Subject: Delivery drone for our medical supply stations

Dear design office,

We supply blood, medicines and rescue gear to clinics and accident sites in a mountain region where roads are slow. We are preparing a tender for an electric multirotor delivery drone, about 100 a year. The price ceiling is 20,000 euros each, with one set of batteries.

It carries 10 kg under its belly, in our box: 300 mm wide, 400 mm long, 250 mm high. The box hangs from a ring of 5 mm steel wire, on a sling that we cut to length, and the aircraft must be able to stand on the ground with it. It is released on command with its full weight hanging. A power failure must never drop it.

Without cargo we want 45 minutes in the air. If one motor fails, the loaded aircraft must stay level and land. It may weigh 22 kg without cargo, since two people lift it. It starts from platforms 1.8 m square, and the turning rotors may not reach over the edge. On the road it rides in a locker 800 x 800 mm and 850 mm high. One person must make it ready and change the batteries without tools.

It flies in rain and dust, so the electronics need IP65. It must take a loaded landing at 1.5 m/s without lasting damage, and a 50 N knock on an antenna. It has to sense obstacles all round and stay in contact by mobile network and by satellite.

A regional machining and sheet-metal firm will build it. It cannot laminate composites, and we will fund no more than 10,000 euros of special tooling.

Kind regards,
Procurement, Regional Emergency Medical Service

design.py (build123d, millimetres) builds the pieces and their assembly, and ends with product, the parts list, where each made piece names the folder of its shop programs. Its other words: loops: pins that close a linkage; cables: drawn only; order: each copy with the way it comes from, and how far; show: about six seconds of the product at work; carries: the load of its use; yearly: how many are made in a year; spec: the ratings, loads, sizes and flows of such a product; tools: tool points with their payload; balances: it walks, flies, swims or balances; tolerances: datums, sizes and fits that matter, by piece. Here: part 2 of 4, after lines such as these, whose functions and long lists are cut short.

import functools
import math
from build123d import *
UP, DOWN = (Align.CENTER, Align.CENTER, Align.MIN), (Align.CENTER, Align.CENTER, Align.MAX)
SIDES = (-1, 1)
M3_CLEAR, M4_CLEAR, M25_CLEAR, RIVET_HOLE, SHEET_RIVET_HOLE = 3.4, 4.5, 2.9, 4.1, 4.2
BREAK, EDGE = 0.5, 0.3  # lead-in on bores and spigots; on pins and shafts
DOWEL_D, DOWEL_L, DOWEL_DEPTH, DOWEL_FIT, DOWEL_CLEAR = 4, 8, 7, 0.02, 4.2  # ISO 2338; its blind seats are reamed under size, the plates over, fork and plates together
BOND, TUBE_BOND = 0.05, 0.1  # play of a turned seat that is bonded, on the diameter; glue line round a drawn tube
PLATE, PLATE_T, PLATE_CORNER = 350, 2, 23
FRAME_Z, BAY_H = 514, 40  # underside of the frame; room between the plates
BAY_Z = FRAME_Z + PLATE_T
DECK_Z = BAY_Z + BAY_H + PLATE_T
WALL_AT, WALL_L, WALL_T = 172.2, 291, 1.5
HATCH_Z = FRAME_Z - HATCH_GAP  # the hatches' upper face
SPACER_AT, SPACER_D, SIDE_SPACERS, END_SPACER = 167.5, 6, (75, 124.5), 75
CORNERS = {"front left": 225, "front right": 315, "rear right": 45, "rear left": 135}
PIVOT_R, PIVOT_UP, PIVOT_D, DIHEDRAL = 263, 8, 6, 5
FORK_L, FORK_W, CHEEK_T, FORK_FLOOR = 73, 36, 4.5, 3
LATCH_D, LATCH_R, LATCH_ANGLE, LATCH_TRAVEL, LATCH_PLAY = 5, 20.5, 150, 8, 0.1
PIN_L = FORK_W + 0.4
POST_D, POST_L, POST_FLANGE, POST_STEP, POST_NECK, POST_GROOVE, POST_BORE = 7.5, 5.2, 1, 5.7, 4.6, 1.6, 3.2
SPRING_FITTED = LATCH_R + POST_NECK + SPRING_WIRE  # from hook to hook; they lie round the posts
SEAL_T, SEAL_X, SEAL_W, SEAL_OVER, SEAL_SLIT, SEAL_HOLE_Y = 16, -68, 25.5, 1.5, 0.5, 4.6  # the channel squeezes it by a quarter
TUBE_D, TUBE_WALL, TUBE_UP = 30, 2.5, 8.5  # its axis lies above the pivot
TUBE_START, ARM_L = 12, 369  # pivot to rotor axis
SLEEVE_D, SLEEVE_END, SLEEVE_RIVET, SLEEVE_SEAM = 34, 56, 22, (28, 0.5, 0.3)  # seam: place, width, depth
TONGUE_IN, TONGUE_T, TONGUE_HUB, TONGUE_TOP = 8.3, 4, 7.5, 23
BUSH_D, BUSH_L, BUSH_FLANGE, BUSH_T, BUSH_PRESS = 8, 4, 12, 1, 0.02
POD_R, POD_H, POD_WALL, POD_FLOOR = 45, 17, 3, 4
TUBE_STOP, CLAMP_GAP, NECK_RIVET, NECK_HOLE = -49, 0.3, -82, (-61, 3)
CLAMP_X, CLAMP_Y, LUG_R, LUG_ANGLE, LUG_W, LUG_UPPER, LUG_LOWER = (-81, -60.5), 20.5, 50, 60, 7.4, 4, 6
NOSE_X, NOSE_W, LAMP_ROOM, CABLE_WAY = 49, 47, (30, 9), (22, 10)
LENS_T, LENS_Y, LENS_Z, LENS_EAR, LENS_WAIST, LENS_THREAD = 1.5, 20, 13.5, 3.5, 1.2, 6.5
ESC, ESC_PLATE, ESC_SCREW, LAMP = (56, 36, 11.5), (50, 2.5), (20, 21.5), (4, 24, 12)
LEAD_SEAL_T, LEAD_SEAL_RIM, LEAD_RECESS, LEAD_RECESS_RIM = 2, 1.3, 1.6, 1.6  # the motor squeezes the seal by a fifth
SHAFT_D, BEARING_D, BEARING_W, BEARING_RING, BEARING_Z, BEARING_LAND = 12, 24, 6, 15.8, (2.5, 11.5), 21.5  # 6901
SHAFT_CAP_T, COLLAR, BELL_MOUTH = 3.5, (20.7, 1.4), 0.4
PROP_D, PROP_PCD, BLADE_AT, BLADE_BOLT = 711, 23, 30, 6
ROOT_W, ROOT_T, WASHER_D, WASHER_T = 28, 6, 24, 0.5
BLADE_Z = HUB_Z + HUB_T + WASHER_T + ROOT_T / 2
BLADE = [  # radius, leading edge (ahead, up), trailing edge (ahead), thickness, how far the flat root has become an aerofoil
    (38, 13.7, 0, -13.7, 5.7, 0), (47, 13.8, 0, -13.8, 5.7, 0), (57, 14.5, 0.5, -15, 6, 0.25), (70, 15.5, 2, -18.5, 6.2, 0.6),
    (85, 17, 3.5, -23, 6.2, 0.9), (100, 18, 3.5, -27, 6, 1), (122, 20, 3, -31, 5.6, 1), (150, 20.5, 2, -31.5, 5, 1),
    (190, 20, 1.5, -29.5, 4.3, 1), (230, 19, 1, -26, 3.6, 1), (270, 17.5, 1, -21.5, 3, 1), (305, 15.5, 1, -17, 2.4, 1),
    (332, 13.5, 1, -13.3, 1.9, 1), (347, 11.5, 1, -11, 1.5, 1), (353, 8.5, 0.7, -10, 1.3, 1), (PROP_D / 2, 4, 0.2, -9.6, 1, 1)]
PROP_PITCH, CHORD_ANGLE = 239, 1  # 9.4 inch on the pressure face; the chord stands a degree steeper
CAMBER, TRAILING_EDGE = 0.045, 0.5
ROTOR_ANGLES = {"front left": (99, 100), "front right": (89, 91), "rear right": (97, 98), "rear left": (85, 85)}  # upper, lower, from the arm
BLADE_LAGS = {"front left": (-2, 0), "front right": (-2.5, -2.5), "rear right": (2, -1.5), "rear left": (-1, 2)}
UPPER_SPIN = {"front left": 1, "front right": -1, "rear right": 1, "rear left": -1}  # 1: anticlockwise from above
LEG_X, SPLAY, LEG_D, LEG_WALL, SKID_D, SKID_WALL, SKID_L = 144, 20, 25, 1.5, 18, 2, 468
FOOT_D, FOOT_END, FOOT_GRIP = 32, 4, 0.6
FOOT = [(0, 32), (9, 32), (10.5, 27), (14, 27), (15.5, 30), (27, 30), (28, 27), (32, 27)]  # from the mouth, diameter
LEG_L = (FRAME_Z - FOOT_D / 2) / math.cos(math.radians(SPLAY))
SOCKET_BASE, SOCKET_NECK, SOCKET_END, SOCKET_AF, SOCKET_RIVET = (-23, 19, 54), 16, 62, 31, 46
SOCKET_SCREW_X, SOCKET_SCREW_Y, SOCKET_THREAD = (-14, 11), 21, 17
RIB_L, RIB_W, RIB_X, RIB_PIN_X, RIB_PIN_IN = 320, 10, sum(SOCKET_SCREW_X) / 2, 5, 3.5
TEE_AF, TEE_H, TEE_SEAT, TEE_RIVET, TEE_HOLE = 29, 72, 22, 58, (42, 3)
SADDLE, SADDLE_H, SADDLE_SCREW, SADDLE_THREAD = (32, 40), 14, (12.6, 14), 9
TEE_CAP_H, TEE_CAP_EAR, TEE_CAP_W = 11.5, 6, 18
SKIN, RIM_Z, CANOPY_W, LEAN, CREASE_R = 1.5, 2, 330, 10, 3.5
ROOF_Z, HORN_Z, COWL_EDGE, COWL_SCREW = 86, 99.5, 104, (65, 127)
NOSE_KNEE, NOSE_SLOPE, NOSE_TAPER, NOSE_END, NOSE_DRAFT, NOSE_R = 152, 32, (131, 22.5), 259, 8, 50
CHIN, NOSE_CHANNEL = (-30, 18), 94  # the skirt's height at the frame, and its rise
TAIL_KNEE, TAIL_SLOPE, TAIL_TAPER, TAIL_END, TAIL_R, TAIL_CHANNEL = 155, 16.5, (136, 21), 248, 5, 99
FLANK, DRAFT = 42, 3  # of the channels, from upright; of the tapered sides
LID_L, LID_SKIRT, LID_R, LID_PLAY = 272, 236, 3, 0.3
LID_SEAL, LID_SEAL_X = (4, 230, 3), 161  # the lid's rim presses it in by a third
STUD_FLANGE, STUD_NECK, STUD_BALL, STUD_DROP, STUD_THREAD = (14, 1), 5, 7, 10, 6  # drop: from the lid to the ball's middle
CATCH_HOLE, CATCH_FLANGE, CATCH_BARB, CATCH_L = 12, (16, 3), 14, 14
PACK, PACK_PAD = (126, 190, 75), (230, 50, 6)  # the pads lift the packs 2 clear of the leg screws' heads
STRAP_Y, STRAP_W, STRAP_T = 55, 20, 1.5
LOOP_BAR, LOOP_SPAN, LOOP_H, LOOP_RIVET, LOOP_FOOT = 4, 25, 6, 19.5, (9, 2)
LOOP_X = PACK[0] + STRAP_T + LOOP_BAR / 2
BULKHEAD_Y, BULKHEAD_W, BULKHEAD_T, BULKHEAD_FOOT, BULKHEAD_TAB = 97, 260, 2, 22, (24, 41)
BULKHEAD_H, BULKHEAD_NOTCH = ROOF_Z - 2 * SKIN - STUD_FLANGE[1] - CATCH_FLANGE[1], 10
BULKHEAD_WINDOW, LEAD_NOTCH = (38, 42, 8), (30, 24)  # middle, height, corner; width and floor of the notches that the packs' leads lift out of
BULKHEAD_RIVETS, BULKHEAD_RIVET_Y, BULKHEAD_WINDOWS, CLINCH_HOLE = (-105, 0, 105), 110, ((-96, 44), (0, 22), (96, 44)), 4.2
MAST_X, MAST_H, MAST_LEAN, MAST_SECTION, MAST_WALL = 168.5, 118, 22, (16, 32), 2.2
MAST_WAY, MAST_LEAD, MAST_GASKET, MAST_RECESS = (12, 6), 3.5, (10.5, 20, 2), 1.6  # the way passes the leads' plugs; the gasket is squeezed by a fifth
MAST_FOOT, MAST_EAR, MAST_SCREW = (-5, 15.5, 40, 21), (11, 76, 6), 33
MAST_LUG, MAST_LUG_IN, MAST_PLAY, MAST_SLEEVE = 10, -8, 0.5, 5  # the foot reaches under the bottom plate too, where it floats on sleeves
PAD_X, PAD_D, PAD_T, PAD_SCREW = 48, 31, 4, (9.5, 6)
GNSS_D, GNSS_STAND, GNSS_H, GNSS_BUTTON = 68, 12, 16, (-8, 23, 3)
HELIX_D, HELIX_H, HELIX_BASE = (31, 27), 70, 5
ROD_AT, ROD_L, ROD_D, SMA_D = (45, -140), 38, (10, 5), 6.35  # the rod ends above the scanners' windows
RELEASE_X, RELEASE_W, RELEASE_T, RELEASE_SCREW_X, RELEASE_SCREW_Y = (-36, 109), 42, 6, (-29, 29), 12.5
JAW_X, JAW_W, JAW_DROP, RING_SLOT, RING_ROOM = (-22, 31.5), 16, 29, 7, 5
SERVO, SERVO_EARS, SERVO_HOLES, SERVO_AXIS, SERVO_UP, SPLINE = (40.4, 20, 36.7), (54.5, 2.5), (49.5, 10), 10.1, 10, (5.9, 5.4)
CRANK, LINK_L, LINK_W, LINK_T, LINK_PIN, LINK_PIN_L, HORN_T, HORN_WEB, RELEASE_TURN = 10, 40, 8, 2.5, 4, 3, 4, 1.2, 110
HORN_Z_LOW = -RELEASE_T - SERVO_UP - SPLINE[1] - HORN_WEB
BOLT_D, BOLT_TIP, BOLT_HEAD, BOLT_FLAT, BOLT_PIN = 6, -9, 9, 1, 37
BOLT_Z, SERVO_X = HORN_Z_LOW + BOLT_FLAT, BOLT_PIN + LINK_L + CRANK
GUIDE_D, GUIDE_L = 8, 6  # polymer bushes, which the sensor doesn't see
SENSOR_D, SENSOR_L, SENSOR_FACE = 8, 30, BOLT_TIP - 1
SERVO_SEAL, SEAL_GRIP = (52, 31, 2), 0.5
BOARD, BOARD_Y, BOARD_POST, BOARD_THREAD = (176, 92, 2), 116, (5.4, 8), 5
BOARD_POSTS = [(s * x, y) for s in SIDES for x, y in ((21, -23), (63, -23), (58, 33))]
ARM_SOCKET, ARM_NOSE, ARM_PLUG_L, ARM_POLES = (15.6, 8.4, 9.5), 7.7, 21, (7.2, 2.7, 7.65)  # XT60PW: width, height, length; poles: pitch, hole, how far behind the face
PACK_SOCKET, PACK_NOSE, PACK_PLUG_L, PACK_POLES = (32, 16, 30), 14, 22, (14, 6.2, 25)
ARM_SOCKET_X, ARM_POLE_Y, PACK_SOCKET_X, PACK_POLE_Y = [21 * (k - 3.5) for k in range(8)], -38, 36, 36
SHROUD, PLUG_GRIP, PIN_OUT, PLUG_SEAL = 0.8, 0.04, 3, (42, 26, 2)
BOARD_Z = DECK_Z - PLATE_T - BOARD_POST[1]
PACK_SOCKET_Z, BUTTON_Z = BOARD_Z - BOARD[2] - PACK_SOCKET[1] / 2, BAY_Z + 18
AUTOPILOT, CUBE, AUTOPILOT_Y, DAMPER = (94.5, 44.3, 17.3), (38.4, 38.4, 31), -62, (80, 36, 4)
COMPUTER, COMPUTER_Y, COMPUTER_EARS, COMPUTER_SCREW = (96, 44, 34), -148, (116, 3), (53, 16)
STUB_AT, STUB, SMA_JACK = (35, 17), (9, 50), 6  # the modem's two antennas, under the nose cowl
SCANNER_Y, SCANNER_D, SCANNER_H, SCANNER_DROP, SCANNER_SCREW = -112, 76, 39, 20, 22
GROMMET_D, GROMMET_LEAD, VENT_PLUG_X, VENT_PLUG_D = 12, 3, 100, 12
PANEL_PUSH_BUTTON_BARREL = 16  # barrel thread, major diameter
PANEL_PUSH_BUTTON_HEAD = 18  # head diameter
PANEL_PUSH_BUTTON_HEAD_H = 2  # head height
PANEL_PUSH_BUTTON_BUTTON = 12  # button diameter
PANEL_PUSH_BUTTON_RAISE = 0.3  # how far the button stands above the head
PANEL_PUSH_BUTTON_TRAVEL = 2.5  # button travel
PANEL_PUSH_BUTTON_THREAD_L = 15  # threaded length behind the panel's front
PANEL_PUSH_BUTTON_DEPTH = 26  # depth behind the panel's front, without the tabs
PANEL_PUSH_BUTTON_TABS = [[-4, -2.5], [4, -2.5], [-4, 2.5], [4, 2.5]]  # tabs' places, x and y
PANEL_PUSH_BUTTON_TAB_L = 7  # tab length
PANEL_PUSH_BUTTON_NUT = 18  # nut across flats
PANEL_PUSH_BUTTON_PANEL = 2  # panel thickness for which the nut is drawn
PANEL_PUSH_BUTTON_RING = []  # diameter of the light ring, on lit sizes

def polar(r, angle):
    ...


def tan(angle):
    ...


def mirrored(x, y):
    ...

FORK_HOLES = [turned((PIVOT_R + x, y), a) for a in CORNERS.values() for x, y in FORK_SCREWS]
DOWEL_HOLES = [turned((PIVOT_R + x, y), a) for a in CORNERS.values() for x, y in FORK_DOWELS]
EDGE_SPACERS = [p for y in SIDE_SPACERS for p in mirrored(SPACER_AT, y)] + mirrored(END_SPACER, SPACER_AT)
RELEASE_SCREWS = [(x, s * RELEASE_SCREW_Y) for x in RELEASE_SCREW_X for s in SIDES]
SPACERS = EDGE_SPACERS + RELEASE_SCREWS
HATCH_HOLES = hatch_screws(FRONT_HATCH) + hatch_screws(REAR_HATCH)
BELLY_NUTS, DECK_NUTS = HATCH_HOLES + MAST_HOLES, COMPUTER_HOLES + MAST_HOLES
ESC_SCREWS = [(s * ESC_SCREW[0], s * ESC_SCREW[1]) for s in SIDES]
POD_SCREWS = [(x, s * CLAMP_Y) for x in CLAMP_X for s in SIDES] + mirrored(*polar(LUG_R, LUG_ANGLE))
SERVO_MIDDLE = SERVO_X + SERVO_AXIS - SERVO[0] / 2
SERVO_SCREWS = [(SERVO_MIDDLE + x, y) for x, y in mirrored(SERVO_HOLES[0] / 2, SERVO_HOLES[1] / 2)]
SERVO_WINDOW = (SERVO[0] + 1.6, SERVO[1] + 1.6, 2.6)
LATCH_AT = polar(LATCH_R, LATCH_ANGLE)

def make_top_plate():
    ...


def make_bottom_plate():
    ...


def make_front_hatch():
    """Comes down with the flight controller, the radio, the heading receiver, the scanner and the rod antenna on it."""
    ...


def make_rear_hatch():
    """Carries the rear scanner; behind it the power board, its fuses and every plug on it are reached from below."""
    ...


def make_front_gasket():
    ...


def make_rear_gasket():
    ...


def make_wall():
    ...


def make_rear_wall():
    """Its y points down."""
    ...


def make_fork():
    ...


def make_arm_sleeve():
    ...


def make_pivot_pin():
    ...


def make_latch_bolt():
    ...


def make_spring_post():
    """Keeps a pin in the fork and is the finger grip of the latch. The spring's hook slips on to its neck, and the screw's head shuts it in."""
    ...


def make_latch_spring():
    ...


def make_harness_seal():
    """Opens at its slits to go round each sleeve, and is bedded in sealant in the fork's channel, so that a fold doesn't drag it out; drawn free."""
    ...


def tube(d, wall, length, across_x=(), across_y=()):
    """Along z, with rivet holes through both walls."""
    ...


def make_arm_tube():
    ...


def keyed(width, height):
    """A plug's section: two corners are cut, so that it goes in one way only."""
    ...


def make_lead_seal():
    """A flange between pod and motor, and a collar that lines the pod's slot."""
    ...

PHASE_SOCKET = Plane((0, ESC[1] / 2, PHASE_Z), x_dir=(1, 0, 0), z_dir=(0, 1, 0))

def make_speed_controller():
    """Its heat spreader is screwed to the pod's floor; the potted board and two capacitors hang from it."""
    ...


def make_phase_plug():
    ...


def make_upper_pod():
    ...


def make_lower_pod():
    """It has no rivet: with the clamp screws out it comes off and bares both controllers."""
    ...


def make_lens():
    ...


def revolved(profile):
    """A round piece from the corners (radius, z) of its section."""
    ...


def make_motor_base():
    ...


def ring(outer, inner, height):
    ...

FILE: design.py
def aerofoil(row, hand):
    radius, lead_y, lead_z, trail_y, thick, foil = row
    twist = foil**2 * (math.degrees(math.atan(PROP_PITCH / (2 * math.pi * radius))) + CHORD_ANGLE)
    trail_z = lead_z - (lead_y - trail_y) * tan(twist)
    lead, trail = Vector(radius - BLADE_AT, hand * lead_y, lead_z), Vector(radius - BLADE_AT, hand * trail_y, trail_z)
    chord = trail - lead
    normal = Vector(0, hand * chord.Z, -hand * chord.Y).normalized()

    def point(k):
        t = (1 - math.cos(math.pi * abs(k) / 9)) / 2
        naca = 5 * (0.2969 * t**0.5 - 0.126 * t - 0.3516 * t**2 + 0.2843 * t**3 - 0.1036 * t**4) * thick + t * TRAILING_EDGE / 2
        flat = thick / 2 * min(1, (t / 0.15) ** 0.5 * (1.5 - t / 0.3) if t < 0.15 else 1 - 0.3 * t**12)
        return lead + chord * t + normal * (4 * CAMBER * foil * chord.length * t * (1 - t) + math.copysign(foil * naca + (1 - foil) * flat, k))
    skin = Edge.make_spline([point(k) for k in range(-9, 10)], parameters=list(range(19)))
    return Wire([skin, Edge.make_line(skin @ 1, skin @ 0)])


def make_blade(hand):
    """Origin on its pivot; hand 1 turns anticlockwise from above."""
    with BuildPart() as blade:
        with BuildSketch():
            Circle(ROOT_W / 2)
            Rectangle(ROOT_W / 2 + 2, ROOT_W, align=(Align.MIN, Align.CENTER))
        extrude(amount=ROOT_T / 2, both=True)
        add(Solid.make_loft([aerofoil(row, hand) for row in BLADE]))
        Hole(BLADE_BOLT / 2 + 0.025)
    return blade.part


# ---------------------------------------------------------------- landing gear
def octagon(across):
    with BuildSketch() as section:
        RegularPolygon(across / 2, 8, major_radius=False, rotation=22.5)
    return section.sketch


SOCKET_FACE = Plane((0, 0, 0), x_dir=(polar(1, SPLAY)[0], 0, -polar(1, SPLAY)[1]), z_dir=(polar(1, SPLAY)[1], 0, polar(1, SPLAY)[0]))
SOCKET_SCREWS = [(x, s * SOCKET_SCREW_Y) for x in SOCKET_SCREW_X for s in SIDES]
SOCKET_PINS = [(RIB_X + x, y) for x, y in mirrored(RIB_PIN_X, SOCKET_SCREW_Y)]


def make_leg_socket():
    """A wedge under the bottom plate sets the splay."""
    x0, x1, width = SOCKET_BASE
    with BuildPart() as socket:
        with BuildSketch(Plane.XY.offset(-SOCKET_NECK)):
            with Locations(((x0 + x1) / 2, 0)):
                RectangleRounded(x1 - x0, width, 3)
        extrude(amount=2 * SOCKET_NECK)
        split(bisect_by=SOCKET_FACE, keep=Keep.BOTTOM)
        extrude(Plane.XY.offset(-SOCKET_END) * octagon(SOCKET_AF), amount=SOCKET_END - SOCKET_NECK)
        with Locations((0, 0, -SOCKET_NECK)):
            Cylinder(LEG_D / 2 + TUBE_BOND, SOCKET_END, align=DOWN, mode=Mode.SUBTRACT)
        chamfer(socket.edges().filter_by(GeomType.CIRCLE).group_by(Axis.Z)[0], BREAK)
        with Locations((0, 0, -SOCKET_RIVET)):
            Cylinder(RIVET_HOLE / 2, width, rotation=(90, 0, 0), mode=Mode.SUBTRACT)
        for spots, d, depth in ((SOCKET_SCREWS, 4, SOCKET_THREAD), (SOCKET_PINS, DOWEL_CLEAR, RIB_PIN_IN)):  # M4; the ribs' dowels
            with BuildSketch(SOCKET_FACE):
                with Locations(*spots):
                    Circle(d / 2)
            extrude(amount=-depth, mode=Mode.SUBTRACT)
    return socket.part


LEG_TUBE_L = round(LEG_L - SOCKET_NECK - TEE_SEAT, 1)
LEG_RIVETS = TEE_RIVET - TEE_SEAT, LEG_L - SOCKET_RIVET - TEE_SEAT


def make_leg():
    return tube(LEG_D, LEG_WALL, LEG_TUBE_L, across_y=LEG_RIVETS)


def make_skid():
    return tube(SKID_D, SKID_WALL, SKID_L)


def make_tee():
    """Origin on the skid's axis."""
    with BuildPart() as tee:
        with BuildSketch(Plane.XY.offset(CLAMP_GAP)):
            RectangleRounded(*SADDLE, 3)
        extrude(amount=SADDLE_H - CLAMP_GAP)
        extrude(Plane.XY.offset(SADDLE_H) * octagon(TEE_AF), amount=TEE_H - SADDLE_H)
        with Locations((0, 0, TEE_H)):
            CounterSinkHole(LEG_D / 2 + TUBE_BOND, LEG_D / 2 + TUBE_BOND + BREAK, TEE_H - TEE_SEAT, 90)
        with BuildSketch(Plane.XZ):
            Circle(SKID_D / 2)
            for z, d in ((TEE_RIVET, RIVET_HOLE), TEE_HOLE):
                with Locations((0, z)):
                    Circle(d / 2)
        extrude(amount=SADDLE[1], both=True, mode=Mode.SUBTRACT)
        with Locations(*mirrored(*SADDLE_SCREW)):
            Cylinder(1.5, SADDLE_THREAD, align=UP, mode=Mode.SUBTRACT)  # M3
    return tee.part


def make_tee_cap():
    with BuildPart() as cap:
        with BuildSketch(Plane.XY.offset(-CLAMP_GAP)):
            RectangleRounded(*SADDLE, 3)
        extrude(amount=CLAMP_GAP - TEE_CAP_EAR)
        with Locations((0, 0, -TEE_CAP_H)):
            Box(TEE_CAP_W, SADDLE[1], TEE_CAP_H - TEE_CAP_EAR, align=UP)
        Cylinder(SKID_D / 2, 2 * SADDLE[1], rotation=(90, 0, 0), mode=Mode.SUBTRACT)
        with Locations(*mirrored(*SADDLE_SCREW)):
            Hole(M3_CLEAR / 2)
    return cap.part


FOOT_L = FOOT[-1][0]


def make_foot():
    bore = (SKID_D - FOOT_GRIP) / 2
    with BuildPart() as foot:
        add(revolved([(d / 2, z) for z, d in FOOT] + [(0, FOOT_L), (0, FOOT_L - FOOT_END), (bore, FOOT_L - FOOT_END), (bore, 1), (bore + 1, 0)]))
        fillet([e for e in foot.edges().filter_by(GeomType.CIRCLE) if e.radius > 13 and e.center().Z in (0, FOOT_L)], 1.5)
    return foot.part


# ---------------------------------------------------------------- canopy
def facet(point, heading, lean):
    """A plane through the point that faces the heading and leans in from upright."""
    level, rise = polar(1, lean)
    return Plane(point, z_dir=(*polar(level, heading), rise))


def smooth(edge, part):
    a, b = [face.normal_at(edge @ 0.5) for face in part.faces() if any(edge.is_same(e) for e in face.edges())][:2]
    return a.get_angle(b) < 1


def cowl_body(facets, corner, channel, inset):
    """A cowl's outside (inset 0) or the room in it, open toward the middle of the deck, drawn toward +y."""
    half, knee, slope = channel
    with BuildPart() as body:
        with Locations((0, COWL_EDGE - 10, -50)):
            Box(2 * CANOPY_W, CANOPY_W, HORN_Z - inset + 50, align=(Align.CENTER, Align.MIN, Align.MIN))
        for plane in facets:
            split(bisect_by=plane.offset(-inset), keep=Keep.BOTTOM)
        upright = [e for e in body.edges() if e.bounding_box().min.Z < -49 < e.bounding_box().max.Z and e.center().Y > COWL_EDGE]
        fillet([e for e in upright if e.center().Y > 220], corner - inset)
    with BuildPart() as groove:
        with Locations((0, COWL_EDGE - 20, 0)):
            Box(2 * CANOPY_W, CANOPY_W, HORN_Z + 10, align=(Align.CENTER, Align.MIN, Align.MIN))
        for s in SIDES:
            split(bisect_by=facet((s * half, 0, ROOF_Z), 90 - 90 * s, -FLANK).offset(inset), keep=Keep.BOTTOM)
        with BuildSketch(Plane.YZ):
            drop = inset * tan(slope / 2)
            Polygon((0, ROOF_Z - inset), (0, -10), (knee - drop + (ROOF_Z + 10 - inset) / tan(slope or 1e-3), -10) if slope else (500, -10), (knee - drop if slope else 500, ROOF_Z - inset), align=None)
        extrude(amount=CANOPY_W, both=True, mode=Mode.SUBTRACT)
    with BuildPart() as cowl:
        add(body.part)
        add(groove.part, mode=Mode.SUBTRACT)
        gutter = [e for e in cowl.edges() if abs(e.center().X) < half + 2 and e.bounding_box().size.Y > 20 and e.center().Y < (knee if not slope else 300) and abs(e.tangent_at(0.5).Y) > 0.8]
        fillet(gutter, CREASE_R + inset)
        creases = [e for e in cowl.edges() if e.center().Y > COWL_EDGE - 9 and e.center().Z > -49 and not smooth(e, cowl.part)]
        fillet(creases, CREASE_R - inset)
    return cowl.part


def sides(taper, end, end_draft):
    """The two flanks, the two tapers that follow them and the end face."""
    start, angle = taper
    planes = [facet((0, end, 0), 90, end_draft)]
    for s in SIDES:
        planes += [facet((s * CANOPY_W / 2, 0, 0), 90 - 90 * s, LEAN), facet((s * CANOPY_W / 2, start, 0), 90 - (90 - angle) * s, DRAFT)]
    return planes


@functools.cache
def nose_body(inset):
    return cowl_body(sides(NOSE_TAPER, NOSE_END, NOSE_DRAFT) + [facet((0, NOSE_KNEE, ROOF_Z), 90, 90 - NOSE_SLOPE)], NOSE_R, (NOSE_CHANNEL, NOSE_KNEE, 0), inset)


@functools.cache
def tail_body(inset):
    return cowl_body(sides(TAIL_TAPER, TAIL_END, DRAFT), TAIL_R, (TAIL_CHANNEL, TAIL_KNEE, TAIL_SLOPE), inset)


SKIRT_Y = PLATE / 2 + 2


def make_nose_cowl():
    with BuildPart() as cowl:
        add(nose_body(0))
        add(nose_body(SKIN), mode=Mode.SUBTRACT)
        with BuildSketch(Plane.YZ):  # trim line: the skirt hangs in front of the frame
            Polygon((0, -60), (300, -60), (300, CHIN[0] + (300 - SKIRT_Y) * tan(CHIN[1])), (SKIRT_Y, CHIN[0]), (SKIRT_Y, RIM_Z), (COWL_EDGE, RIM_Z), (COWL_EDGE, 120), (0, 120), align=None)
        extrude(amount=CANOPY_W, both=True, mode=Mode.SUBTRACT)
        with Locations(*[(s * COWL_SCREW[0], COWL_SCREW[1], ROOF_Z) for s in SIDES]):
            Hole(M3_CLEAR / 2, 5)
    return cowl.part


def make_tail_cowl():
    with BuildPart() as cowl:
        add(tail_body(0))
        add(tail_body(SKIN), mode=Mode.SUBTRACT)
        split(bisect_by=Plane.XY.offset(RIM_Z), keep=Keep.TOP)
        split(bisect_by=Plane.XZ.offset(-COWL_EDGE), keep=Keep.BOTTOM)
        with Locations(*[(s * COWL_SCREW[0], COWL_SCREW[1], ROOF_Z) for s in SIDES]):
            Hole(M3_CLEAR / 2, 5)
    return cowl.part


LID_BEND, LID_TOP = 90 - LEAN, ROOF_Z - SKIN
LID_CORNER = CANOPY_W / 2 - LID_TOP * tan(LEAN) - (SKIN + LID_PLAY) / polar(1, LEAN)[0]  # where roof and flank would meet, outside
LID_FLAT = LID_CORNER - (LID_R + SKIN) * tan(LID_BEND / 2)
LID_FLANK = (LID_TOP - RIM_Z - SKIN * polar(1, LEAN)[1]) / polar(1, LEAN)[0] - (LID_R + SKIN) * tan(LID_BEND / 2)


def make_battery_lid():
    """One sheet, bent hot along two lines. Its ends are solvent-bonded under the cowls, and the three lift off as one."""
    with BuildPart() as lid:
        with Locations((0, 0, LID_TOP)):
            Box(2 * LID_FLAT, LID_L, SKIN, align=DOWN)
        with Locations(*[(x, y, LID_TOP) for x, y in mirrored(*COWL_SCREW)]):
            Hole(M3_CLEAR / 2)
        with BuildPart(mode=Mode.PRIVATE) as flank:
            hinge = Axis((LID_FLAT, 0, LID_TOP - SKIN - LID_R), (0, 1, 0))
            with BuildSketch(Plane.YZ.offset(LID_FLAT)):
                with Locations((0, LID_TOP - SKIN / 2)):
                    Rectangle(LID_L, SKIN)
            revolve(axis=hinge, revolution_arc=LID_BEND)
            with BuildSketch(Plane((LID_FLAT, 0, LID_TOP)), mode=Mode.PRIVATE) as skirt:
                Polygon((0, -LID_L / 2), (LID_FLANK, -LID_SKIRT / 2), (LID_FLANK, LID_SKIRT / 2), (0, LID_L / 2), align=None)
            extrude(skirt.sketch.rotate(hinge, LID_BEND), amount=-SKIN)
        add(flank.part)
        mirror(flank.part, Plane.YZ)
    return lid.part


STUD_WAIST = -STUD_DROP + math.sqrt(STUD_BALL**2 - STUD_NECK**2) / 2  # where the neck meets the ball


def make_canopy_stud():
    """Origin under the lid."""
    with BuildPart() as stud:
        Cylinder(STUD_FLANGE[0] / 2, STUD_FLANGE[1], align=DOWN)
        Cylinder(STUD_NECK / 2, STUD_DROP, align=DOWN)
        with Locations((0, 0, -STUD_DROP)):
            Sphere(STUD_BALL / 2)
        Cylinder(1, STUD_THREAD, align=DOWN, mode=Mode.SUBTRACT)  # M2
    return stud.part


def make_canopy_catch():
    """A rubber socket that the stud's ball snaps into; the same origin."""
    top, (flange, thick) = -STUD_FLANGE[1], CATCH_FLANGE
    under = top - thick - BULKHEAD_T
    with BuildPart() as catch:
        add(revolved([(STUD_NECK / 2, top - 1), (STUD_NECK / 2 + 1, top), (flange / 2, top), (flange / 2, top - thick), (CATCH_HOLE / 2, top - thick), (CATCH_HOLE / 2, under),
                      (CATCH_BARB / 2, under), (CATCH_HOLE / 2 - 1, top - CATCH_L), (STUD_NECK / 2, top - CATCH_L)]))
        with Locations((0, 0, -STUD_DROP)):
            Sphere(STUD_BALL / 2, mode=Mode.SUBTRACT)
    return catch.part


def slab(length, width, height, corner=0):
    with BuildPart() as piece:
        Box(length, width, height, align=UP)
        if corner:
            fillet(piece.edges().filter_by(Axis.Z), corner)
    return piece.part


def make_lid_seal():
    return slab(*LID_SEAL)


def make_pack_pad():
    return slab(*PACK_PAD, corner=5)


def make_bulkhead():
    """Stops the packs and carries the canopy; origin at the foot of its face."""
    t, r = BULKHEAD_T, BULKHEAD_T
    with BuildPart() as bulkhead:
        with BuildSketch(Plane.YZ) as section:
            Polygon((0, 0), (BULKHEAD_FOOT, 0), (BULKHEAD_FOOT, t), (t, t), (t, BULKHEAD_H - t), (BULKHEAD_TAB[1], BULKHEAD_H - t), (BULKHEAD_TAB[1], BULKHEAD_H), (0, BULKHEAD_H), align=None)
            fillet([v for v in section.vertices() if abs(v.X) < 0.01], r + t)
            fillet([v for v in section.vertices() if abs(v.X - t) < 0.01], r)
        extrude(amount=BULKHEAD_W / 2, both=True)
        with BuildSketch(Plane.XZ):
            with Locations((0, BULKHEAD_H)):
                Rectangle(BULKHEAD_W, 2 * BULKHEAD_NOTCH)
            with Locations(*[(s * COWL_SCREW[0], BULKHEAD_H) for s in SIDES]):
                Rectangle(BULKHEAD_TAB[0], 2 * BULKHEAD_NOTCH, mode=Mode.SUBTRACT)
            for x, width in BULKHEAD_WINDOWS:
                with Locations((x, BULKHEAD_WINDOW[0])):
                    RectangleRounded(width, *BULKHEAD_WINDOW[1:])
            with Locations(*[(s * PACK_SOCKET_X, LEAD_NOTCH[1]) for s in SIDES]):
                RectangleRounded(LEAD_NOTCH[0], BULKHEAD_H, BULKHEAD_WINDOW[2], align=(Align.CENTER, Align.MIN))
        extrude(amount=-BULKHEAD_TAB[1], mode=Mode.SUBTRACT)
        with Locations(*[(x, BULKHEAD_RIVET_Y - BULKHEAD_Y, t) for x in BULKHEAD_RIVETS]):
            Hole(SHEET_RIVET_HOLE / 2, t)
        with Locations(*[(s * COWL_SCREW[0], COWL_SCREW[1] - BULKHEAD_Y, BULKHEAD_H) for s in SIDES]):
            Hole(CATCH_HOLE / 2, t)
    return bulkhead.part


# ---------------------------------------------------------------- masts
PAD_SCREWS = [(PAD_X + PAD_SCREW[0], s * PAD_SCREW[1]) for s in SIDES]


def make_mast():
    (x0, x1, width, height), (reach, span, ear), belly = MAST_FOOT, MAST_EAR, FRAME_Z - DECK_Z
    edge, lean = PLATE / 2 - MAST_X + 0.3, Plane((0, 0, 0), x_dir=(polar(1, MAST_LEAN)[0], 0, -polar(1, MAST_LEAN)[1]), z_dir=(polar(1, MAST_LEAN)[1], 0, polar(1, MAST_LEAN)[0]))
    with BuildPart() as mast:
        with BuildSketch(lean):
            RectangleRounded(*MAST_SECTION, 5)
        extrude(amount=1.2 * MAST_H)
        split(bisect_by=Plane.XY.offset(height - 1), keep=Keep.TOP)
        split(bisect_by=Plane.XY.offset(MAST_H - 1), keep=Keep.BOTTOM)
        with BuildSketch(Plane.XZ):
            Polygon((x0, 0), (x1, 0), (x1 + 0.5, height), (x0 + 1.5, height), align=None)
        extrude(amount=width / 2, both=True)
        with Locations((x0, 0)):
            Box(reach - x0, span, ear, align=(Align.MIN, Align.CENTER, Align.MIN))
        for z, end, wide in ((0, x1, width), (belly, reach, span)):  # the apron
            with BuildSketch(Plane.XY.offset(z)):
                with Locations((edge, 0)):
                    Rectangle(end - edge, wide, align=(Align.MIN, Align.CENTER))
        loft()
        with BuildSketch(Plane.XY.offset(belly)):
            with Locations((edge, 0)):
                Rectangle(reach - edge, span, align=(Align.MIN, Align.CENTER))
        extrude(amount=MAST_PLAY - ear)
        with Locations(*[(MAST_LUG_IN, s * (span - MAST_LUG) / 2, belly - MAST_PLAY) for s in SIDES]):  # lugs each side of the leg's socket
            Box(edge - MAST_LUG_IN, MAST_LUG, ear - 2 * MAST_PLAY, align=(Align.MIN, Align.CENTER, Align.MAX))
        chamfer([e for e in mast.edges().filter_by(Axis.Y) if abs(e.center().X - MAST_LUG_IN) < 0.01 and abs(e.center().Z - belly + MAST_PLAY) < 0.01], 2 * BREAK)
        with Locations((PAD_X, 0, MAST_H)):
            Cylinder(PAD_D / 2, PAD_T, align=DOWN)
        with BuildSketch(lean.offset(height + 2)):  # hollow
            RectangleRounded(*(size - 2 * MAST_WALL for size in MAST_SECTION), 5 - MAST_WALL)
        extrude(amount=MAST_H - height - 2, mode=Mode.SUBTRACT)
        with BuildSketch(lean):
            SlotOverall(*MAST_WAY, rotation=90)  # cable way
        extrude(amount=1.2 * MAST_H, both=True, mode=Mode.SUBTRACT)
        with Locations((x0, 0)):  # the gasket's recess
            Box(MAST_GASKET[0] + EDGE, MAST_GASKET[1] + 2 * EDGE, MAST_RECESS, align=(Align.MIN, Align.CENTER, Align.MIN), mode=Mode.SUBTRACT)
        for z, d in ((ear, M3_CLEAR), (belly, MAST_SLEEVE + EDGE)):
            with Locations(*[(SPACER_AT - MAST_X, s * MAST_SCREW, z) for s in SIDES]):
                Hole(d / 2, ear)
        with Locations(*[(x, y, MAST_H) for x, y in PAD_SCREWS]):
            Hole(M25_CLEAR / 2, PAD_T)
    return mast.part


def make_mast_gasket():
    """Closes the deck's slot round the lead; it stretches over the plug."""
    with BuildPart() as pad:
        with Locations((MAST_FOOT[0], 0)):
            Box(*MAST_GASKET, align=(Align.MIN, Align.CENTER, Align.MIN))
        Hole(MAST_LEAD / 2)
    return pad.part


def antenna_foot(profile):
    with BuildPart() as unit:
        add(revolved(profile))
        with Locations(*[(x - PAD_X, y) for x, y in PAD_SCREWS]):
            Cylinder(1.25, 4.5, align=UP, mode=Mode.SUBTRACT)  # M2.5
    return unit.part


def make_gnss_receiver():
    r, low, top = GNSS_D / 2, GNSS_STAND, GNSS_STAND + GNSS_H
    with BuildPart() as receiver:
        add(antenna_foot([(0, 0), (PAD_D / 2, 0), (PAD_D / 2 + 6, low), (r - 3, low), (r, low + 3), (r, top - 6), (r - 7, top - 1), (0, top - 1)]))
        with BuildSketch(Plane.XY.offset(top - 3)):  # raised crown with the heading arrow
            Circle(r - 8)
            Polygon((0, r - 3), (-14, r - 14), (14, r - 14), align=None)
        extrude(amount=3)
        with Locations(*[(s * r, 0, top - 6) for s in SIDES]):  # status lamps
            Box(14, 8, 6, align=UP, mode=Mode.SUBTRACT)
        with Locations((*GNSS_BUTTON[:2], top - 1)):
            Cylinder(GNSS_BUTTON[2] / 2, 1 + BREAK, align=UP)
    return receiver.part


def make_helix_base():
    return antenna_foot([(0, 0), (PAD_D / 2, 0), (PAD_D / 2, HELIX_BASE - 1), (PAD_D / 2 - 2, HELIX_BASE), (0, HELIX_BASE)])


def make_helix_antenna():
    low, high = HELIX_D[0] / 2, HELIX_D[1] / 2
    return revolved([(0, 0), (low - 2, 0), (low, 3), (high, HELIX_H - 1.5), (high - 1.5, HELIX_H), (0, HELIX_H)])


def make_rod_antenna():
    """Hangs from its SMA bulkhead."""
    thick, thin = ROD_D[0] / 2, ROD_D[1] / 2
    return revolved([(0, 9), (0, -ROD_L), (thin - 1, -ROD_L), (thin, 2 - ROD_L), (thick - 1, -35), (thick, -30), (thick, 0), (SMA_D / 2, 0), (SMA_D / 2, 9)])


# ---------------------------------------------------------------- cargo release
def make_release_body():
    with BuildPart() as body:
        with BuildSketch():
            with Locations((sum(RELEASE_X) / 2, 0)):
                RectangleRounded(RELEASE_X[1] - RELEASE_X[0], RELEASE_W, 5)
            with Locations((SERVO_MIDDLE, 0)):
                RectangleRounded(*SERVO_WINDOW, mode=Mode.SUBTRACT)
        extrude(amount=-RELEASE_T)
        with BuildSketch(Plane.XY.offset(-RELEASE_T)):
            with Locations((sum(JAW_X) / 2, 0)):
                RectangleRounded(JAW_X[1] - JAW_X[0], JAW_W, 2)
        extrude(amount=RELEASE_T - JAW_DROP)
        with Locations((0, 0, -RELEASE_T - RING_ROOM)):
            Box(RING_SLOT, RELEASE_W, JAW_DROP, align=DOWN, mode=Mode.SUBTRACT)  # the load's ring hangs here
        for d, end in ((GUIDE_D - BUSH_PRESS, JAW_X[1]), (SENSOR_D, SENSOR_FACE)):  # M8 x 1
            with BuildSketch(Plane.YZ.offset(JAW_X[0])):
                with Locations((0, BOLT_Z)):
                    Circle(d / 2)
            extrude(amount=end - JAW_X[0], mode=Mode.SUBTRACT)
        with Locations(*RELEASE_SCREWS):
            Hole(M3_CLEAR / 2)
        with Locations(*SERVO_SCREWS):
            Hole(2)  # M4
    return body.part


BOLT_SHOULDER, BOLT_END = JAW_X[1] + 0.2, BOLT_PIN + 5
BOLT_OUTSIDE = [(BOLT_D / 2 - 0.82, BOLT_TIP), (BOLT_D / 2 - 0.02, BOLT_TIP + 0.8), (BOLT_D / 2 - 0.02, BOLT_SHOULDER), (BOLT_HEAD / 2, BOLT_SHOULDER), (BOLT_HEAD / 2, BOLT_END)]


def make_release_bolt():
    """Along z; the link lies on the flat, toward +x."""
    with BuildPart() as bolt:
        add(revolved([(0, BOLT_TIP), *BOLT_OUTSIDE, (0, BOLT_END)]))
        with Locations((BOLT_FLAT, 0, BOLT_SHOULDER + 0.8)):
            Box(BOLT_HEAD, BOLT_HEAD, 2 * BOLT_HEAD, align=(Align.MIN, Align.CENTER, Align.MIN), mode=Mode.SUBTRACT)
        with Locations((0, 0, BOLT_PIN)):
            Cylinder(1.5, 2 * BOLT_HEAD, rotation=(0, 90, 0), mode=Mode.SUBTRACT)  # M3
    return bolt.part


def make_release_link():
    with BuildPart() as link:
        with BuildSketch():
            SlotCenterToCenter(LINK_L, LINK_W)
            with GridLocations(LINK_L, 0, 2, 1):
                Circle(LINK_PIN / 2, mode=Mode.SUBTRACT)
        extrude(amount=LINK_T)
    return link.part


def make_servo_case():
    middle = SERVO_MIDDLE - SERVO_X
    with BuildPart() as case:
        with Locations((middle, 0, SERVO_UP)):
            Box(*SERVO, align=DOWN)
        fillet(case.edges().filter_by(Axis.Z), 1)
        with BuildSketch():
            with Locations((middle, 0)):
                RectangleRounded(SERVO_EARS[0], SERVO[1], 1.6)
            with Locations(*[(x - SERVO_X, y) for x, y in SERVO_SCREWS]):
                Circle(2.2, mode=Mode.SUBTRACT)
        extrude(amount=SERVO_EARS[1])
        with Locations((0, 0, SERVO_UP)):
            Cylinder(6.5, 1.6, align=UP)
            Cylinder(SPLINE[0] / 2 + 0.05, 2, align=UP, mode=Mode.SUBTRACT)
    return case.part


def lip_seal(size, way):
    """A flat lip whose opening is smaller than what it grips."""
    with BuildPart() as seal:
        add(slab(*size, corner=6))
        extrude(way, amount=size[2], mode=Mode.SUBTRACT)
    return seal.part


def make_servo_seal():
    """Bonded to the bay's floor round the servo's window."""
    return lip_seal(SERVO_SEAL, RectangleRounded(*(size - 2 * SEAL_GRIP for size in SERVO[:2]), 1))


def make_servo_output():
    with BuildPart() as output:
        with Locations((0, 0, SERVO_UP)):
            Cylinder(SPLINE[0] / 2, SPLINE[1], align=UP)  # 25 teeth
            Hole(1.5)  # M3
    return output.part


def make_servo_horn():
    """Origin on the face that the link runs on."""
    with BuildPart() as horn:
        with BuildSketch():
            Circle(5.5)
            SlotCenterPoint((-CRANK / 2, 0), (0, 0), 7)
        extrude(amount=-HORN_T)
        with Locations((0, 0, -HORN_WEB)):
            Cylinder(SPLINE[0] / 2, HORN_T, align=DOWN, mode=Mode.SUBTRACT)
        Hole(1.6)
        with Locations((-CRANK, 0)):
            Hole(1.5)  # M3
    return horn.part

# ---------------------------------------------------------------- electronics
def make_power_board():
    with BuildPart() as board:
        with BuildSketch():
            RectangleRounded(*BOARD[:2], 3)
            with Locations(*BOARD_POSTS):
                Circle(1.6, mode=Mode.SUBTRACT)
            for xs, y, (pitch, hole, _) in ((ARM_SOCKET_X, ARM_POLE_Y, ARM_POLES), ((-PACK_SOCKET_X, PACK_SOCKET_X), PACK_POLE_Y, PACK_POLES)):
                with Locations(*[(x, y) for x in xs]), GridLocations(pitch, 0, 2, 1):
                    Circle(hole / 2, mode=Mode.SUBTRACT)
        extrude(amount=BOARD[2])
    return board.part


def connector(width, height, length, nose, poles=None):
    """The body lies behind z = 0, with a nose ahead of it or, if that is negative, the room for one. A board socket's poles are bent toward -y."""
    with BuildPart() as half:
        extrude(keyed(width, height), amount=-length)
        if nose > 0:
            extrude(keyed(width - 2 * SHROUD + PLUG_GRIP, height - 2 * SHROUD + PLUG_GRIP), amount=nose)
        else:
            extrude(keyed(width - 2 * SHROUD, height - 2 * SHROUD), amount=nose - EDGE, mode=Mode.SUBTRACT)
        if poles:
            pitch, hole, behind = poles
            with BuildSketch(Plane.XZ):
                with Locations(*[(s * pitch / 2, -behind) for s in SIDES]):
                    Circle(hole / 2 - 0.1)
            extrude(amount=height / 2 + PIN_OUT)
    return half.part


def make_plug_seal():
    """Bonded outside the rear wall, round a pack's socket."""
    return lip_seal(PLUG_SEAL, keyed(*(size - 2 * SEAL_GRIP for size in PACK_SOCKET[:2])))


def make_autopilot():
    with BuildPart() as unit:
        add(slab(*AUTOPILOT, corner=4))
        add(slab(*CUBE, corner=3))
        with Locations((0, 0, AUTOPILOT[2])), GridLocations(66, 13, 2, 3):
            Box(14, 5, 4, align=DOWN, mode=Mode.SUBTRACT)  # JST GH sockets
    return unit.part


def module(size, fins=0):
    """A cased unit."""
    with BuildPart() as unit:
        add(slab(*size, corner=3))
        if fins:
            with Locations((0, 0, size[2])), GridLocations(size[0] / (fins + 1), 0, fins, 1):
                Box(size[0] / (fins + 1) / 2, size[1], size[2] / 5, align=DOWN, mode=Mode.SUBTRACT)
    return unit.part


def make_computer():
    with BuildPart() as unit:
        add(module(COMPUTER, fins=13))
        add(slab(COMPUTER_EARS[0], COMPUTER[1], COMPUTER_EARS[1], corner=3))
        with Locations(*mirrored(*COMPUTER_SCREW)):
            Hole(M3_CLEAR / 2)
        with BuildSketch(Plane.XZ.offset(COMPUTER[1] / 2)):
            with Locations(*[(s * STUB_AT[0], STUB_AT[1]) for s in SIDES]):
                Circle(SMA_D / 2)
        extrude(amount=SMA_JACK)
    return unit.part


def make_stub_antenna():
    r, length = STUB[0] / 2, STUB[1]
    return revolved([(SMA_D / 2, 0), (r, 0), (r, length - 2), (r - 2, length), (0, length), (0, SMA_JACK + 1), (SMA_D / 2, SMA_JACK + 1)])


def make_scanner():
    """Hangs head down; the laser turns behind the dark band."""
    with BuildPart() as unit:
        add(slab(SCANNER_D - 14, SCANNER_D - 14, 12, corner=8))
        add(revolved([(0, 8), (SCANNER_D / 2, 8), (SCANNER_D / 2, 20), (SCANNER_D / 2 - 2, 21), (SCANNER_D / 2 - 4, SCANNER_H - 2), (SCANNER_D / 2 - 6, SCANNER_H), (0, SCANNER_H)]))
        with Locations(*mirrored(SCANNER_SCREW, SCANNER_SCREW)):
            Cylinder(1.5, 9, align=UP, mode=Mode.SUBTRACT)
    return unit.part


def make_strap():
    """Over both packs, with an eye round a loop at each end."""
    top = PACK_PAD[2] + PACK[2]
    with BuildPart() as strap:
        with BuildSketch(Plane.XZ) as section:
            with Locations((0, LOOP_H)):
                Rectangle(2 * (PACK[0] + STRAP_T), top + STRAP_T - LOOP_H, align=(Align.CENTER, Align.MIN))
                fillet(section.vertices().group_by(Axis.Y)[-1], STRAP_T)
                Rectangle(2 * PACK[0], top - LOOP_H, align=(Align.CENTER, Align.MIN), mode=Mode.SUBTRACT)
            with Locations(*[(s * LOOP_X, LOOP_H) for s in SIDES]):
                Circle(LOOP_BAR / 2 + STRAP_T)
                Circle(LOOP_BAR / 2, mode=Mode.SUBTRACT)
        extrude(amount=STRAP_W / 2, both=True)
    return strap.part


def make_strap_loop():
    width, thick = LOOP_FOOT
    with BuildPart() as loop:
        with BuildSketch():
            with Locations(*[(0, s * (LOOP_SPAN / 2 + LOOP_RIVET + 1) / 2) for s in SIDES]):
                SlotCenterToCenter(LOOP_RIVET - LOOP_SPAN / 2 - 1, width, rotation=90)
        extrude(amount=thick)
        with BuildLine(Plane.YZ) as bow:
            FilletPolyline((-LOOP_SPAN / 2, 1), (-LOOP_SPAN / 2, LOOP_H), (LOOP_SPAN / 2, LOOP_H), (LOOP_SPAN / 2, 1), radius=LOOP_BAR / 2 + 0.3)
        with BuildSketch(Plane.XY.offset(1)):
            with Locations((0, -LOOP_SPAN / 2)):
                Circle(LOOP_BAR / 2)
        sweep(path=bow.line)
        with Locations(*[(0, s * LOOP_RIVET) for s in SIDES]):
            Hole(SHEET_RIVET_HOLE / 2)
    return loop.part


def make_grommet():
    r, bore = GROMMET_D / 2, GROMMET_LEAD / 2
    return revolved([(bore, -1.5), (r + 2, -1.5), (r + 2, 0), (r, 0), (r, PLATE_T), (r + 2, PLATE_T), (r + 2, PLATE_T + 1.5), (bore, PLATE_T + 1.5)])


def make_board_post():
    """Its blind end is clinched flush in the deck; the hexagon that sinks into the sheet is left out"""
    r, length = BOARD_POST[0] / 2, BOARD_POST[1] + PLATE_T
    return revolved([(1.5, 0), (r, 0), (r, length), (0, length), (0, BOARD_THREAD), (1.5, BOARD_THREAD)])


def make_vent_plug():
    r = VENT_PLUG_D / 2
    return revolved([(3.5, 3), (3.5, -9), (r, -9), (r, 0), (r + 2.5, 0), (r + 2.5, 4), (r + 1, 5.5), (0, 5.5), (0, 3)])


def make_panel_push_button_body():
    with BuildPart() as body:
        with Locations((0, 0, PANEL_PUSH_BUTTON_HEAD_H / 2)):
            Cylinder(PANEL_PUSH_BUTTON_HEAD / 2, PANEL_PUSH_BUTTON_HEAD_H)
        chamfer(body.edges().sort_by(Axis.Z)[-1], 0.8)
        with Locations((0, 0, -PANEL_PUSH_BUTTON_THREAD_L / 2)):
            Cylinder(PANEL_PUSH_BUTTON_BARREL / 2, PANEL_PUSH_BUTTON_THREAD_L)
        with Locations((0, 0, -PANEL_PUSH_BUTTON_DEPTH / 2)):
            Cylinder(PANEL_PUSH_BUTTON_BARREL / 2 - 1, PANEL_PUSH_BUTTON_DEPTH)  # plastic switch block
        with Locations(*[(x, y, -PANEL_PUSH_BUTTON_DEPTH - PANEL_PUSH_BUTTON_TAB_L / 2) for x, y in PANEL_PUSH_BUTTON_TABS]):
            Box(0.5, 2.2 if PANEL_PUSH_BUTTON_BARREL < 14 else 2.8, PANEL_PUSH_BUTTON_TAB_L)
        with Locations(*[Location((x, y, -PANEL_PUSH_BUTTON_DEPTH - PANEL_PUSH_BUTTON_TAB_L + 2), (0, 90, 0)) for x, y in PANEL_PUSH_BUTTON_TABS]):
            Cylinder(0.6, 1, mode=Mode.SUBTRACT)
        for ring in PANEL_PUSH_BUTTON_RING:  # light ring round the button
            with Locations((0, 0, PANEL_PUSH_BUTTON_HEAD_H)):
                Cylinder(ring / 2, 0.5, mode=Mode.SUBTRACT)
        with Locations((0, 0, PANEL_PUSH_BUTTON_HEAD_H - 2.6 - PANEL_PUSH_BUTTON_TRAVEL)):
            Cylinder(PANEL_PUSH_BUTTON_BUTTON / 2 + 0.1, 9, align=(Align.CENTER, Align.CENTER, Align.MIN), mode=Mode.SUBTRACT)
    return body.part


def make_panel_push_button_button():
    with BuildPart() as button:
        with Locations((0, 0, PANEL_PUSH_BUTTON_HEAD_H - 2.5)):
            Cylinder(PANEL_PUSH_BUTTON_BUTTON / 2, 2.5 + PANEL_PUSH_BUTTON_RAISE, align=(Align.CENTER, Align.CENTER, Align.MIN))
        fillet(button.edges().sort_by(Axis.Z)[-1], 0.25)
    return button.part


def make_panel_push_button_nut():
    with BuildPart() as nut:
        with BuildSketch(Plane.XY.offset(-PANEL_PUSH_BUTTON_PANEL)):
            RegularPolygon(PANEL_PUSH_BUTTON_NUT / 2, 6, major_radius=False)
            Circle(PANEL_PUSH_BUTTON_BARREL / 2 + 0.04, mode=Mode.SUBTRACT)
        extrude(amount=-3)
    return nut.part


# ---------------------------------------------------------------- standard parts
HEADS = {"ISO4762": {2.5: (4.5, 2.5, 2), 3: (5.5, 3, 2.5), 4: (7, 4, 3)}, "ISO7380": {2.5: (4.7, 1.4, 1.5), 3: (5.7, 1.65, 2), 4: (7.6, 2.2, 2.5)}, "ISO10642": {4: (8.96, 2.48, 2.5)}}  # across, high, key


@functools.cache
def make_screw(name):
    standard, size = name.split(" M")
    d, length = map(float, size.split("x"))
    across, high, key = HEADS[standard][d]
    with BuildPart() as screw:
        with BuildSketch(Plane.XZ):
            with BuildLine():
                if standard == "ISO10642":
                    Polyline((d / 2, -length), (d / 2, -high), (across / 2, 0), (0, 0))
                elif standard == "ISO4762":
                    Polyline((d / 2, -length), (d / 2, 0), (across / 2, 0), (across / 2, 0.9 * high), (across / 2 - 0.1 * high, high), (0, high))
                else:
                    Polyline((d / 2, -length), (d / 2, 0), (across / 2, 0), (across / 2, 0.15 * high))
                    RadiusArc((across / 2, 0.15 * high), (0.62 * key, high), -0.6 * across)
                    Line((0.62 * key, high), (0, high))
                top = 0 if standard == "ISO10642" else high
                Polyline((0, top), (0, -length), (d / 2, -length))
            make_face()
        revolve(axis=Axis.Z)
        with BuildSketch(Plane.XY.offset(top)):
            RegularPolygon(key / 2, 6, major_radius=False)
        extrude(amount=-0.55 * high, mode=Mode.SUBTRACT)
    return screw.part


def make_shoulder_screw(d, length, thread, thread_l, head, high):
    """Origin under the head."""
    with BuildPart() as screw:
        add(revolved([(0, -length - thread_l), (thread / 2, -length - thread_l), (thread / 2, -length), (d / 2 - 0.015, -length), (d / 2 - 0.015, 0),
                      (head / 2, 0), (head / 2, high - 0.4), (head / 2 - 0.4, high), (0, high)]))
        with BuildSketch(Plane.XY.offset(high)):
            RegularPolygon(d / 4, 6, major_radius=False)
        extrude(amount=-0.55 * high, mode=Mode.SUBTRACT)
    return screw.part


def make_nut(d, flats, high, collar=0):
    with BuildPart() as nut:
        with BuildSketch():
            RegularPolygon(flats / 2, 6, major_radius=False)
        extrude(amount=high)
        if collar:
            Cylinder(0.46 * flats, high + collar, align=UP)
        Hole(d / 2)
    return nut.part


def make_rivet(grip):
    """Blind rivet of 4 mm as set, with what stays of its mandrel."""
    return revolved([(0, 0.5), (0, -grip - 4), (2.1, -grip - 4), (2.9, -grip - 1.8), (2, -grip - 0.2), (2, 0), (4.1, 0), (4.1, 0.6), (2.7, 1.4), (1.2, 1.7), (1.2, 0.5)])


def make_bush():
    return revolved([(PIVOT_D / 2, BUSH_T - BUSH_L), (BUSH_D / 2, BUSH_T - BUSH_L), (BUSH_D / 2, 0), (BUSH_FLANGE / 2, 0), (BUSH_FLANGE / 2, BUSH_T), (PIVOT_D / 2, BUSH_T)])


def make_dowel():
    with BuildPart() as dowel:
        Cylinder(DOWEL_D / 2, DOWEL_L, align=UP)
        chamfer(dowel.edges().filter_by(GeomType.CIRCLE), DOWEL_D / 10)
    return dowel.part


def make_clinch_nut(d):
    return revolved([(d / 2, -0.9), (CLINCH_HOLE / 2, -0.9), (CLINCH_HOLE / 2, 0), (3.15, 0), (3.15, 1.5), (d / 2, 1.5)])


# ---------------------------------------------------------------- places
FLIP, TO_X = Rot(180, 0, 0), Rot(0, 90, 0)
TO_Y = {s: Rot(-90 * s, 0, 0) for s in SIDES}
BELLY, FLOOR, DECK = Pos(0, 0, FRAME_Z), Pos(0, 0, BAY_Z), Pos(0, 0, DECK_Z)
HATCH_TOP, HATCH_UNDER = Pos(0, 0, HATCH_Z), Pos(0, 0, HATCH_Z - PLATE_T)
FORKS = [Rot(0, 0, a) * Pos(PIVOT_R, 0, BAY_Z + PIVOT_UP) for a in CORNERS.values()]
ARMS = [fork * Rot(0, -DIHEDRAL, 0) for fork in FORKS]
PODS = [arm * Pos(ARM_L, 0, TUBE_UP) for arm in ARMS]
HALVES = [half for pod in PODS for half in (pod, pod * FLIP)]  # upper, lower
MOTORS = [half * Pos(0, 0, POD_H) for half in HALVES]
ROTORS = [motor * Rot(0, 0, turn) for motor, turn in zip(MOTORS, [s * a for pair in ROTOR_ANGLES.values() for s, a in zip((1, -1), pair)])]
SPINS = [s * spin for spin in UPPER_SPIN.values() for s in (1, -1)]
PIVOTS = [rotor * Rot(0, 0, a) * Pos(BLADE_AT, 0, BLADE_Z) for rotor in ROTORS for a in (0, 180)]
LAGS = [s * lag for upper, lower in BLADE_LAGS.values() for lag in (upper, -lower) for s in (1, -1)]
BLADES = [(pivot * Rot(0, 0, lag) * (FLIP if k // 2 % 2 else Location()), SPINS[k // 2]) for k, (pivot, lag) in enumerate(zip(PIVOTS, LAGS))]
POSTS = [fork * Pos(x, s * PIN_L / 2, z) * TO_Y[s] for fork in FORKS for x, z in ((0, 0), LATCH_AT) for s in SIDES]
SPRING_Y = PIN_L / 2 + POST_L - POST_GROOVE / 2
SPRINGS = [fork * Pos(0, s * SPRING_Y, 0) * Rot(0, 90 - LATCH_ANGLE, 0) * Pos(0, 0, (LATCH_R - SPRING_FITTED) / 2) for fork in FORKS for s in SIDES]
HANDS = [Rot(0, 0, 180), Rot(0, 0, 0)]  # left, right
LEGS = [hand * Pos(LEG_X, 0, FRAME_Z) * Rot(0, -SPLAY, 0) for hand in HANDS]
TEES = [leg * Pos(0, 0, -LEG_L) for leg in LEGS]
MASTS = [hand * Pos(MAST_X, 0, DECK_Z) for hand in HANDS]
PADS = [mast * Pos(PAD_X, 0, MAST_H) for mast in MASTS]
ENDS = [Rot(0, 0, 180) * DECK, DECK]  # nose, tail
WALLS = [Rot(0, 0, a) * Pos(0, WALL_AT - WALL_T / 2, BAY_Z + BAY_H / 2) * TO_Y[1] for a in (0, 90, 180, 270)]  # the rear one first
BUTTON = WALLS[0] * Pos(0, BAY_Z + BAY_H / 2 - BUTTON_Z)
BOARD_TOP = Pos(0, BOARD_Y, BOARD_Z - BOARD[2]) * Rot(0, 180, 0)
PACK_SOCKETS = [BOARD_TOP * Pos(-s * PACK_SOCKET_X, PACK_POLE_Y + PACK_POLES[2], PACK_SOCKET[1] / 2) * Rot(0, 0, 180) * TO_Y[-1] for s in SIDES]
ARM_SOCKETS = [BOARD_TOP * Pos(-x, ARM_POLE_Y - ARM_POLES[2], ARM_SOCKET[1] / 2) * TO_Y[-1] for x in ARM_SOCKET_X]
CONTROLLERS = [half * Pos(0, 0, POD_H - POD_FLOOR - ESC[2]) for half in HALVES]
SHAFT_CAPS = [rotor * Pos(0, 0, BEARING_Z[0] - SHAFT_CAP_T) * FLIP for rotor in ROTORS]
STUDS = [end * Pos(s * COWL_SCREW[0], COWL_SCREW[1], LID_TOP - SKIN) for end in ENDS for s in SIDES]
SERVO_PLACE, HORN_PLACE = (BELLY * Pos(SERVO_X, 0, z) * FLIP for z in (-RELEASE_T, HORN_Z_LOW))
SCREWS = {"Fork screw": "ISO7380 M3x8", "Spacer screw": "ISO7380 M3x8", "Mast screw": "ISO7380 M3x10", "Release screw": "ISO7380 M3x14", "Leg screw": "ISO4762 M4x55",
          "Post screw": "ISO7380 M3x10", "Pod screw": "ISO4762 M3x10", "Lens screw": "ISO4762 M2.5x6", "Motor screw": "ISO10642 M4x12", "Shaft screw": "ISO10642 M4x12", "Hub screw": "ISO4762 M3x14",
          "Tee screw": "ISO4762 M3x12", "Antenna screw": "ISO4762 M2.5x8", "Servo screw": "ISO7380 M4x8", "Horn screw": "ISO7380 M3x6", "Board screw": "ISO7380 M3x6",
          "Computer screw": "ISO7380 M3x8", "Hatch screw": "ISO7380 M3x8", "Controller screw": "ISO7380 M3x6", "Scanner screw": "ISO7380 M3x30"}


def at(base, points, z=0, turn=Location()):
    return [base * Pos(x, y, z) * turn for x, y in points]


def each(places, piece):
    return [place * piece for place in places]


def screws(name, places):
    return each(places, make_screw(SCREWS[name]))


if __name__ == "__main__":
    arm_rivet, deck_rivet = (make_rivet(grip) for grip in ((SLEEVE_D - TUBE_D) / 2 + TUBE_WALL, BULKHEAD_T + PLATE_T))
    socket_rivet, tee_rivet = (make_rivet((flats - LEG_D) / 2 + LEG_WALL) for flats in (SOCKET_AF, TEE_AF))
    assembly = Compound(children=[
        BELLY * make_bottom_plate(),  # Bottom plate-1
        DECK * Pos(0, 0, -PLATE_T) * make_top_plate(),  # Top plate-1
        *each(at(FLOOR, BELLY_NUTS) + at(DECK, DECK_NUTS, -PLATE_T, FLIP), make_clinch_nut(3)),  # Frame nut
        HATCH_UNDER * make_front_hatch(),  # Front hatch-1
        HATCH_UNDER * make_rear_hatch(),  # Rear hatch-1
        HATCH_TOP * make_front_gasket(),  # Front gasket-1
        HATCH_TOP * make_rear_gasket(),  # Rear gasket-1
        *screws("Hatch screw", at(HATCH_UNDER, HATCH_HOLES, turn=FLIP)),  # Hatch screw
        WALLS[0] * make_rear_wall(),  # Rear wall-1
        *each(WALLS[1:], make_wall()),  # Wall
        *each(at(FLOOR, SPACERS), ring(SPACER_D, 3, BAY_H)),  # Spacer
        *screws("Spacer screw", at(BELLY, EDGE_SPACERS, turn=FLIP) + at(DECK, SPACERS)),  # Spacer screw
        *each(FORKS, make_fork()),  # Fork
        *screws("Fork screw", at(BELLY, FORK_HOLES, turn=FLIP) + at(DECK, FORK_HOLES)),  # Fork screw
        *each(at(BELLY, DOWEL_HOLES) + at(DECK, DOWEL_HOLES, -DOWEL_L), make_dowel()),  # Fork dowel
        *each([fork * Pos(SEAL_X, 0, FORK_FLOOR - PIVOT_UP) * Location(Plane.YZ) for fork in FORKS], make_harness_seal()),  # Harness seal
        *each([fork * TO_Y[1] for fork in FORKS], make_pivot_pin()),  # Pivot pin
        *each([fork * Pos(LATCH_AT[0], 0, LATCH_AT[1]) * TO_Y[1] for fork in FORKS], make_latch_bolt()),  # Latch bolt
        *each(POSTS, make_spring_post()),  # Spring post
        *screws("Post screw", [post * Pos(0, 0, POST_L) for post in POSTS]),  # Post screw
        *each(SPRINGS, make_latch_spring()),  # Latch spring
        *each(ARMS, make_arm_sleeve()),  # Arm sleeve
        *each([arm * TO_Y[s] * Pos(0, 0, TONGUE_IN + TONGUE_T) for arm in ARMS for s in SIDES], make_bush()),  # Pivot bush
        *each([arm * Pos(TUBE_START, 0, TUBE_UP) * TO_X for arm in ARMS], make_arm_tube()),  # Arm tube
        *each([arm * Pos(SLEEVE_RIVET, s * SLEEVE_D / 2, TUBE_UP) * TO_Y[s] for arm in ARMS for s in SIDES], arm_rivet),  # Sleeve rivet
        *each(HALVES[::2], make_upper_pod()),  # Upper pod
        *each(HALVES[1::2], make_lower_pod()),  # Lower pod
        *screws("Pod screw", [p for pod in PODS for p in at(pod, POD_SCREWS, LUG_UPPER)]),  # Pod screw
        *each([half * Pos(NECK_RIVET, 0, POD_H) for half in HALVES[::2]], arm_rivet),  # Pod rivet
        *each([pod * Pos(NOSE_X, 0, 0) * Location(Plane.YZ) for pod in PODS], make_lens()),  # Lens
        *screws("Lens screw", [p for pod in PODS for p in at(pod * Pos(NOSE_X, 0, 0) * Location(Plane.YZ), mirrored(LENS_Y, LENS_Z), LENS_T)]),  # Lens screw
        *each([pod * Pos(NOSE_X - LAMP[0] / 2, 0, -LAMP[2] / 2) for pod in PODS], slab(*LAMP)),  # Navigation lamp
        *each(CONTROLLERS, make_speed_controller()),  # Speed controller
        *each([controller * Location(PHASE_SOCKET) for controller in CONTROLLERS], make_phase_plug()),  # Phase plug
        *screws("Controller screw", [p for half in HALVES for p in at(half, ESC_SCREWS, POD_H - POD_FLOOR - ESC_PLATE[1], FLIP)]),  # Controller screw
        *each([half * Pos(0, 0, POD_H - LEAD_RECESS) for half in HALVES], make_lead_seal()),  # Lead seal
        *each(MOTORS, make_motor_base()),  # Motor base
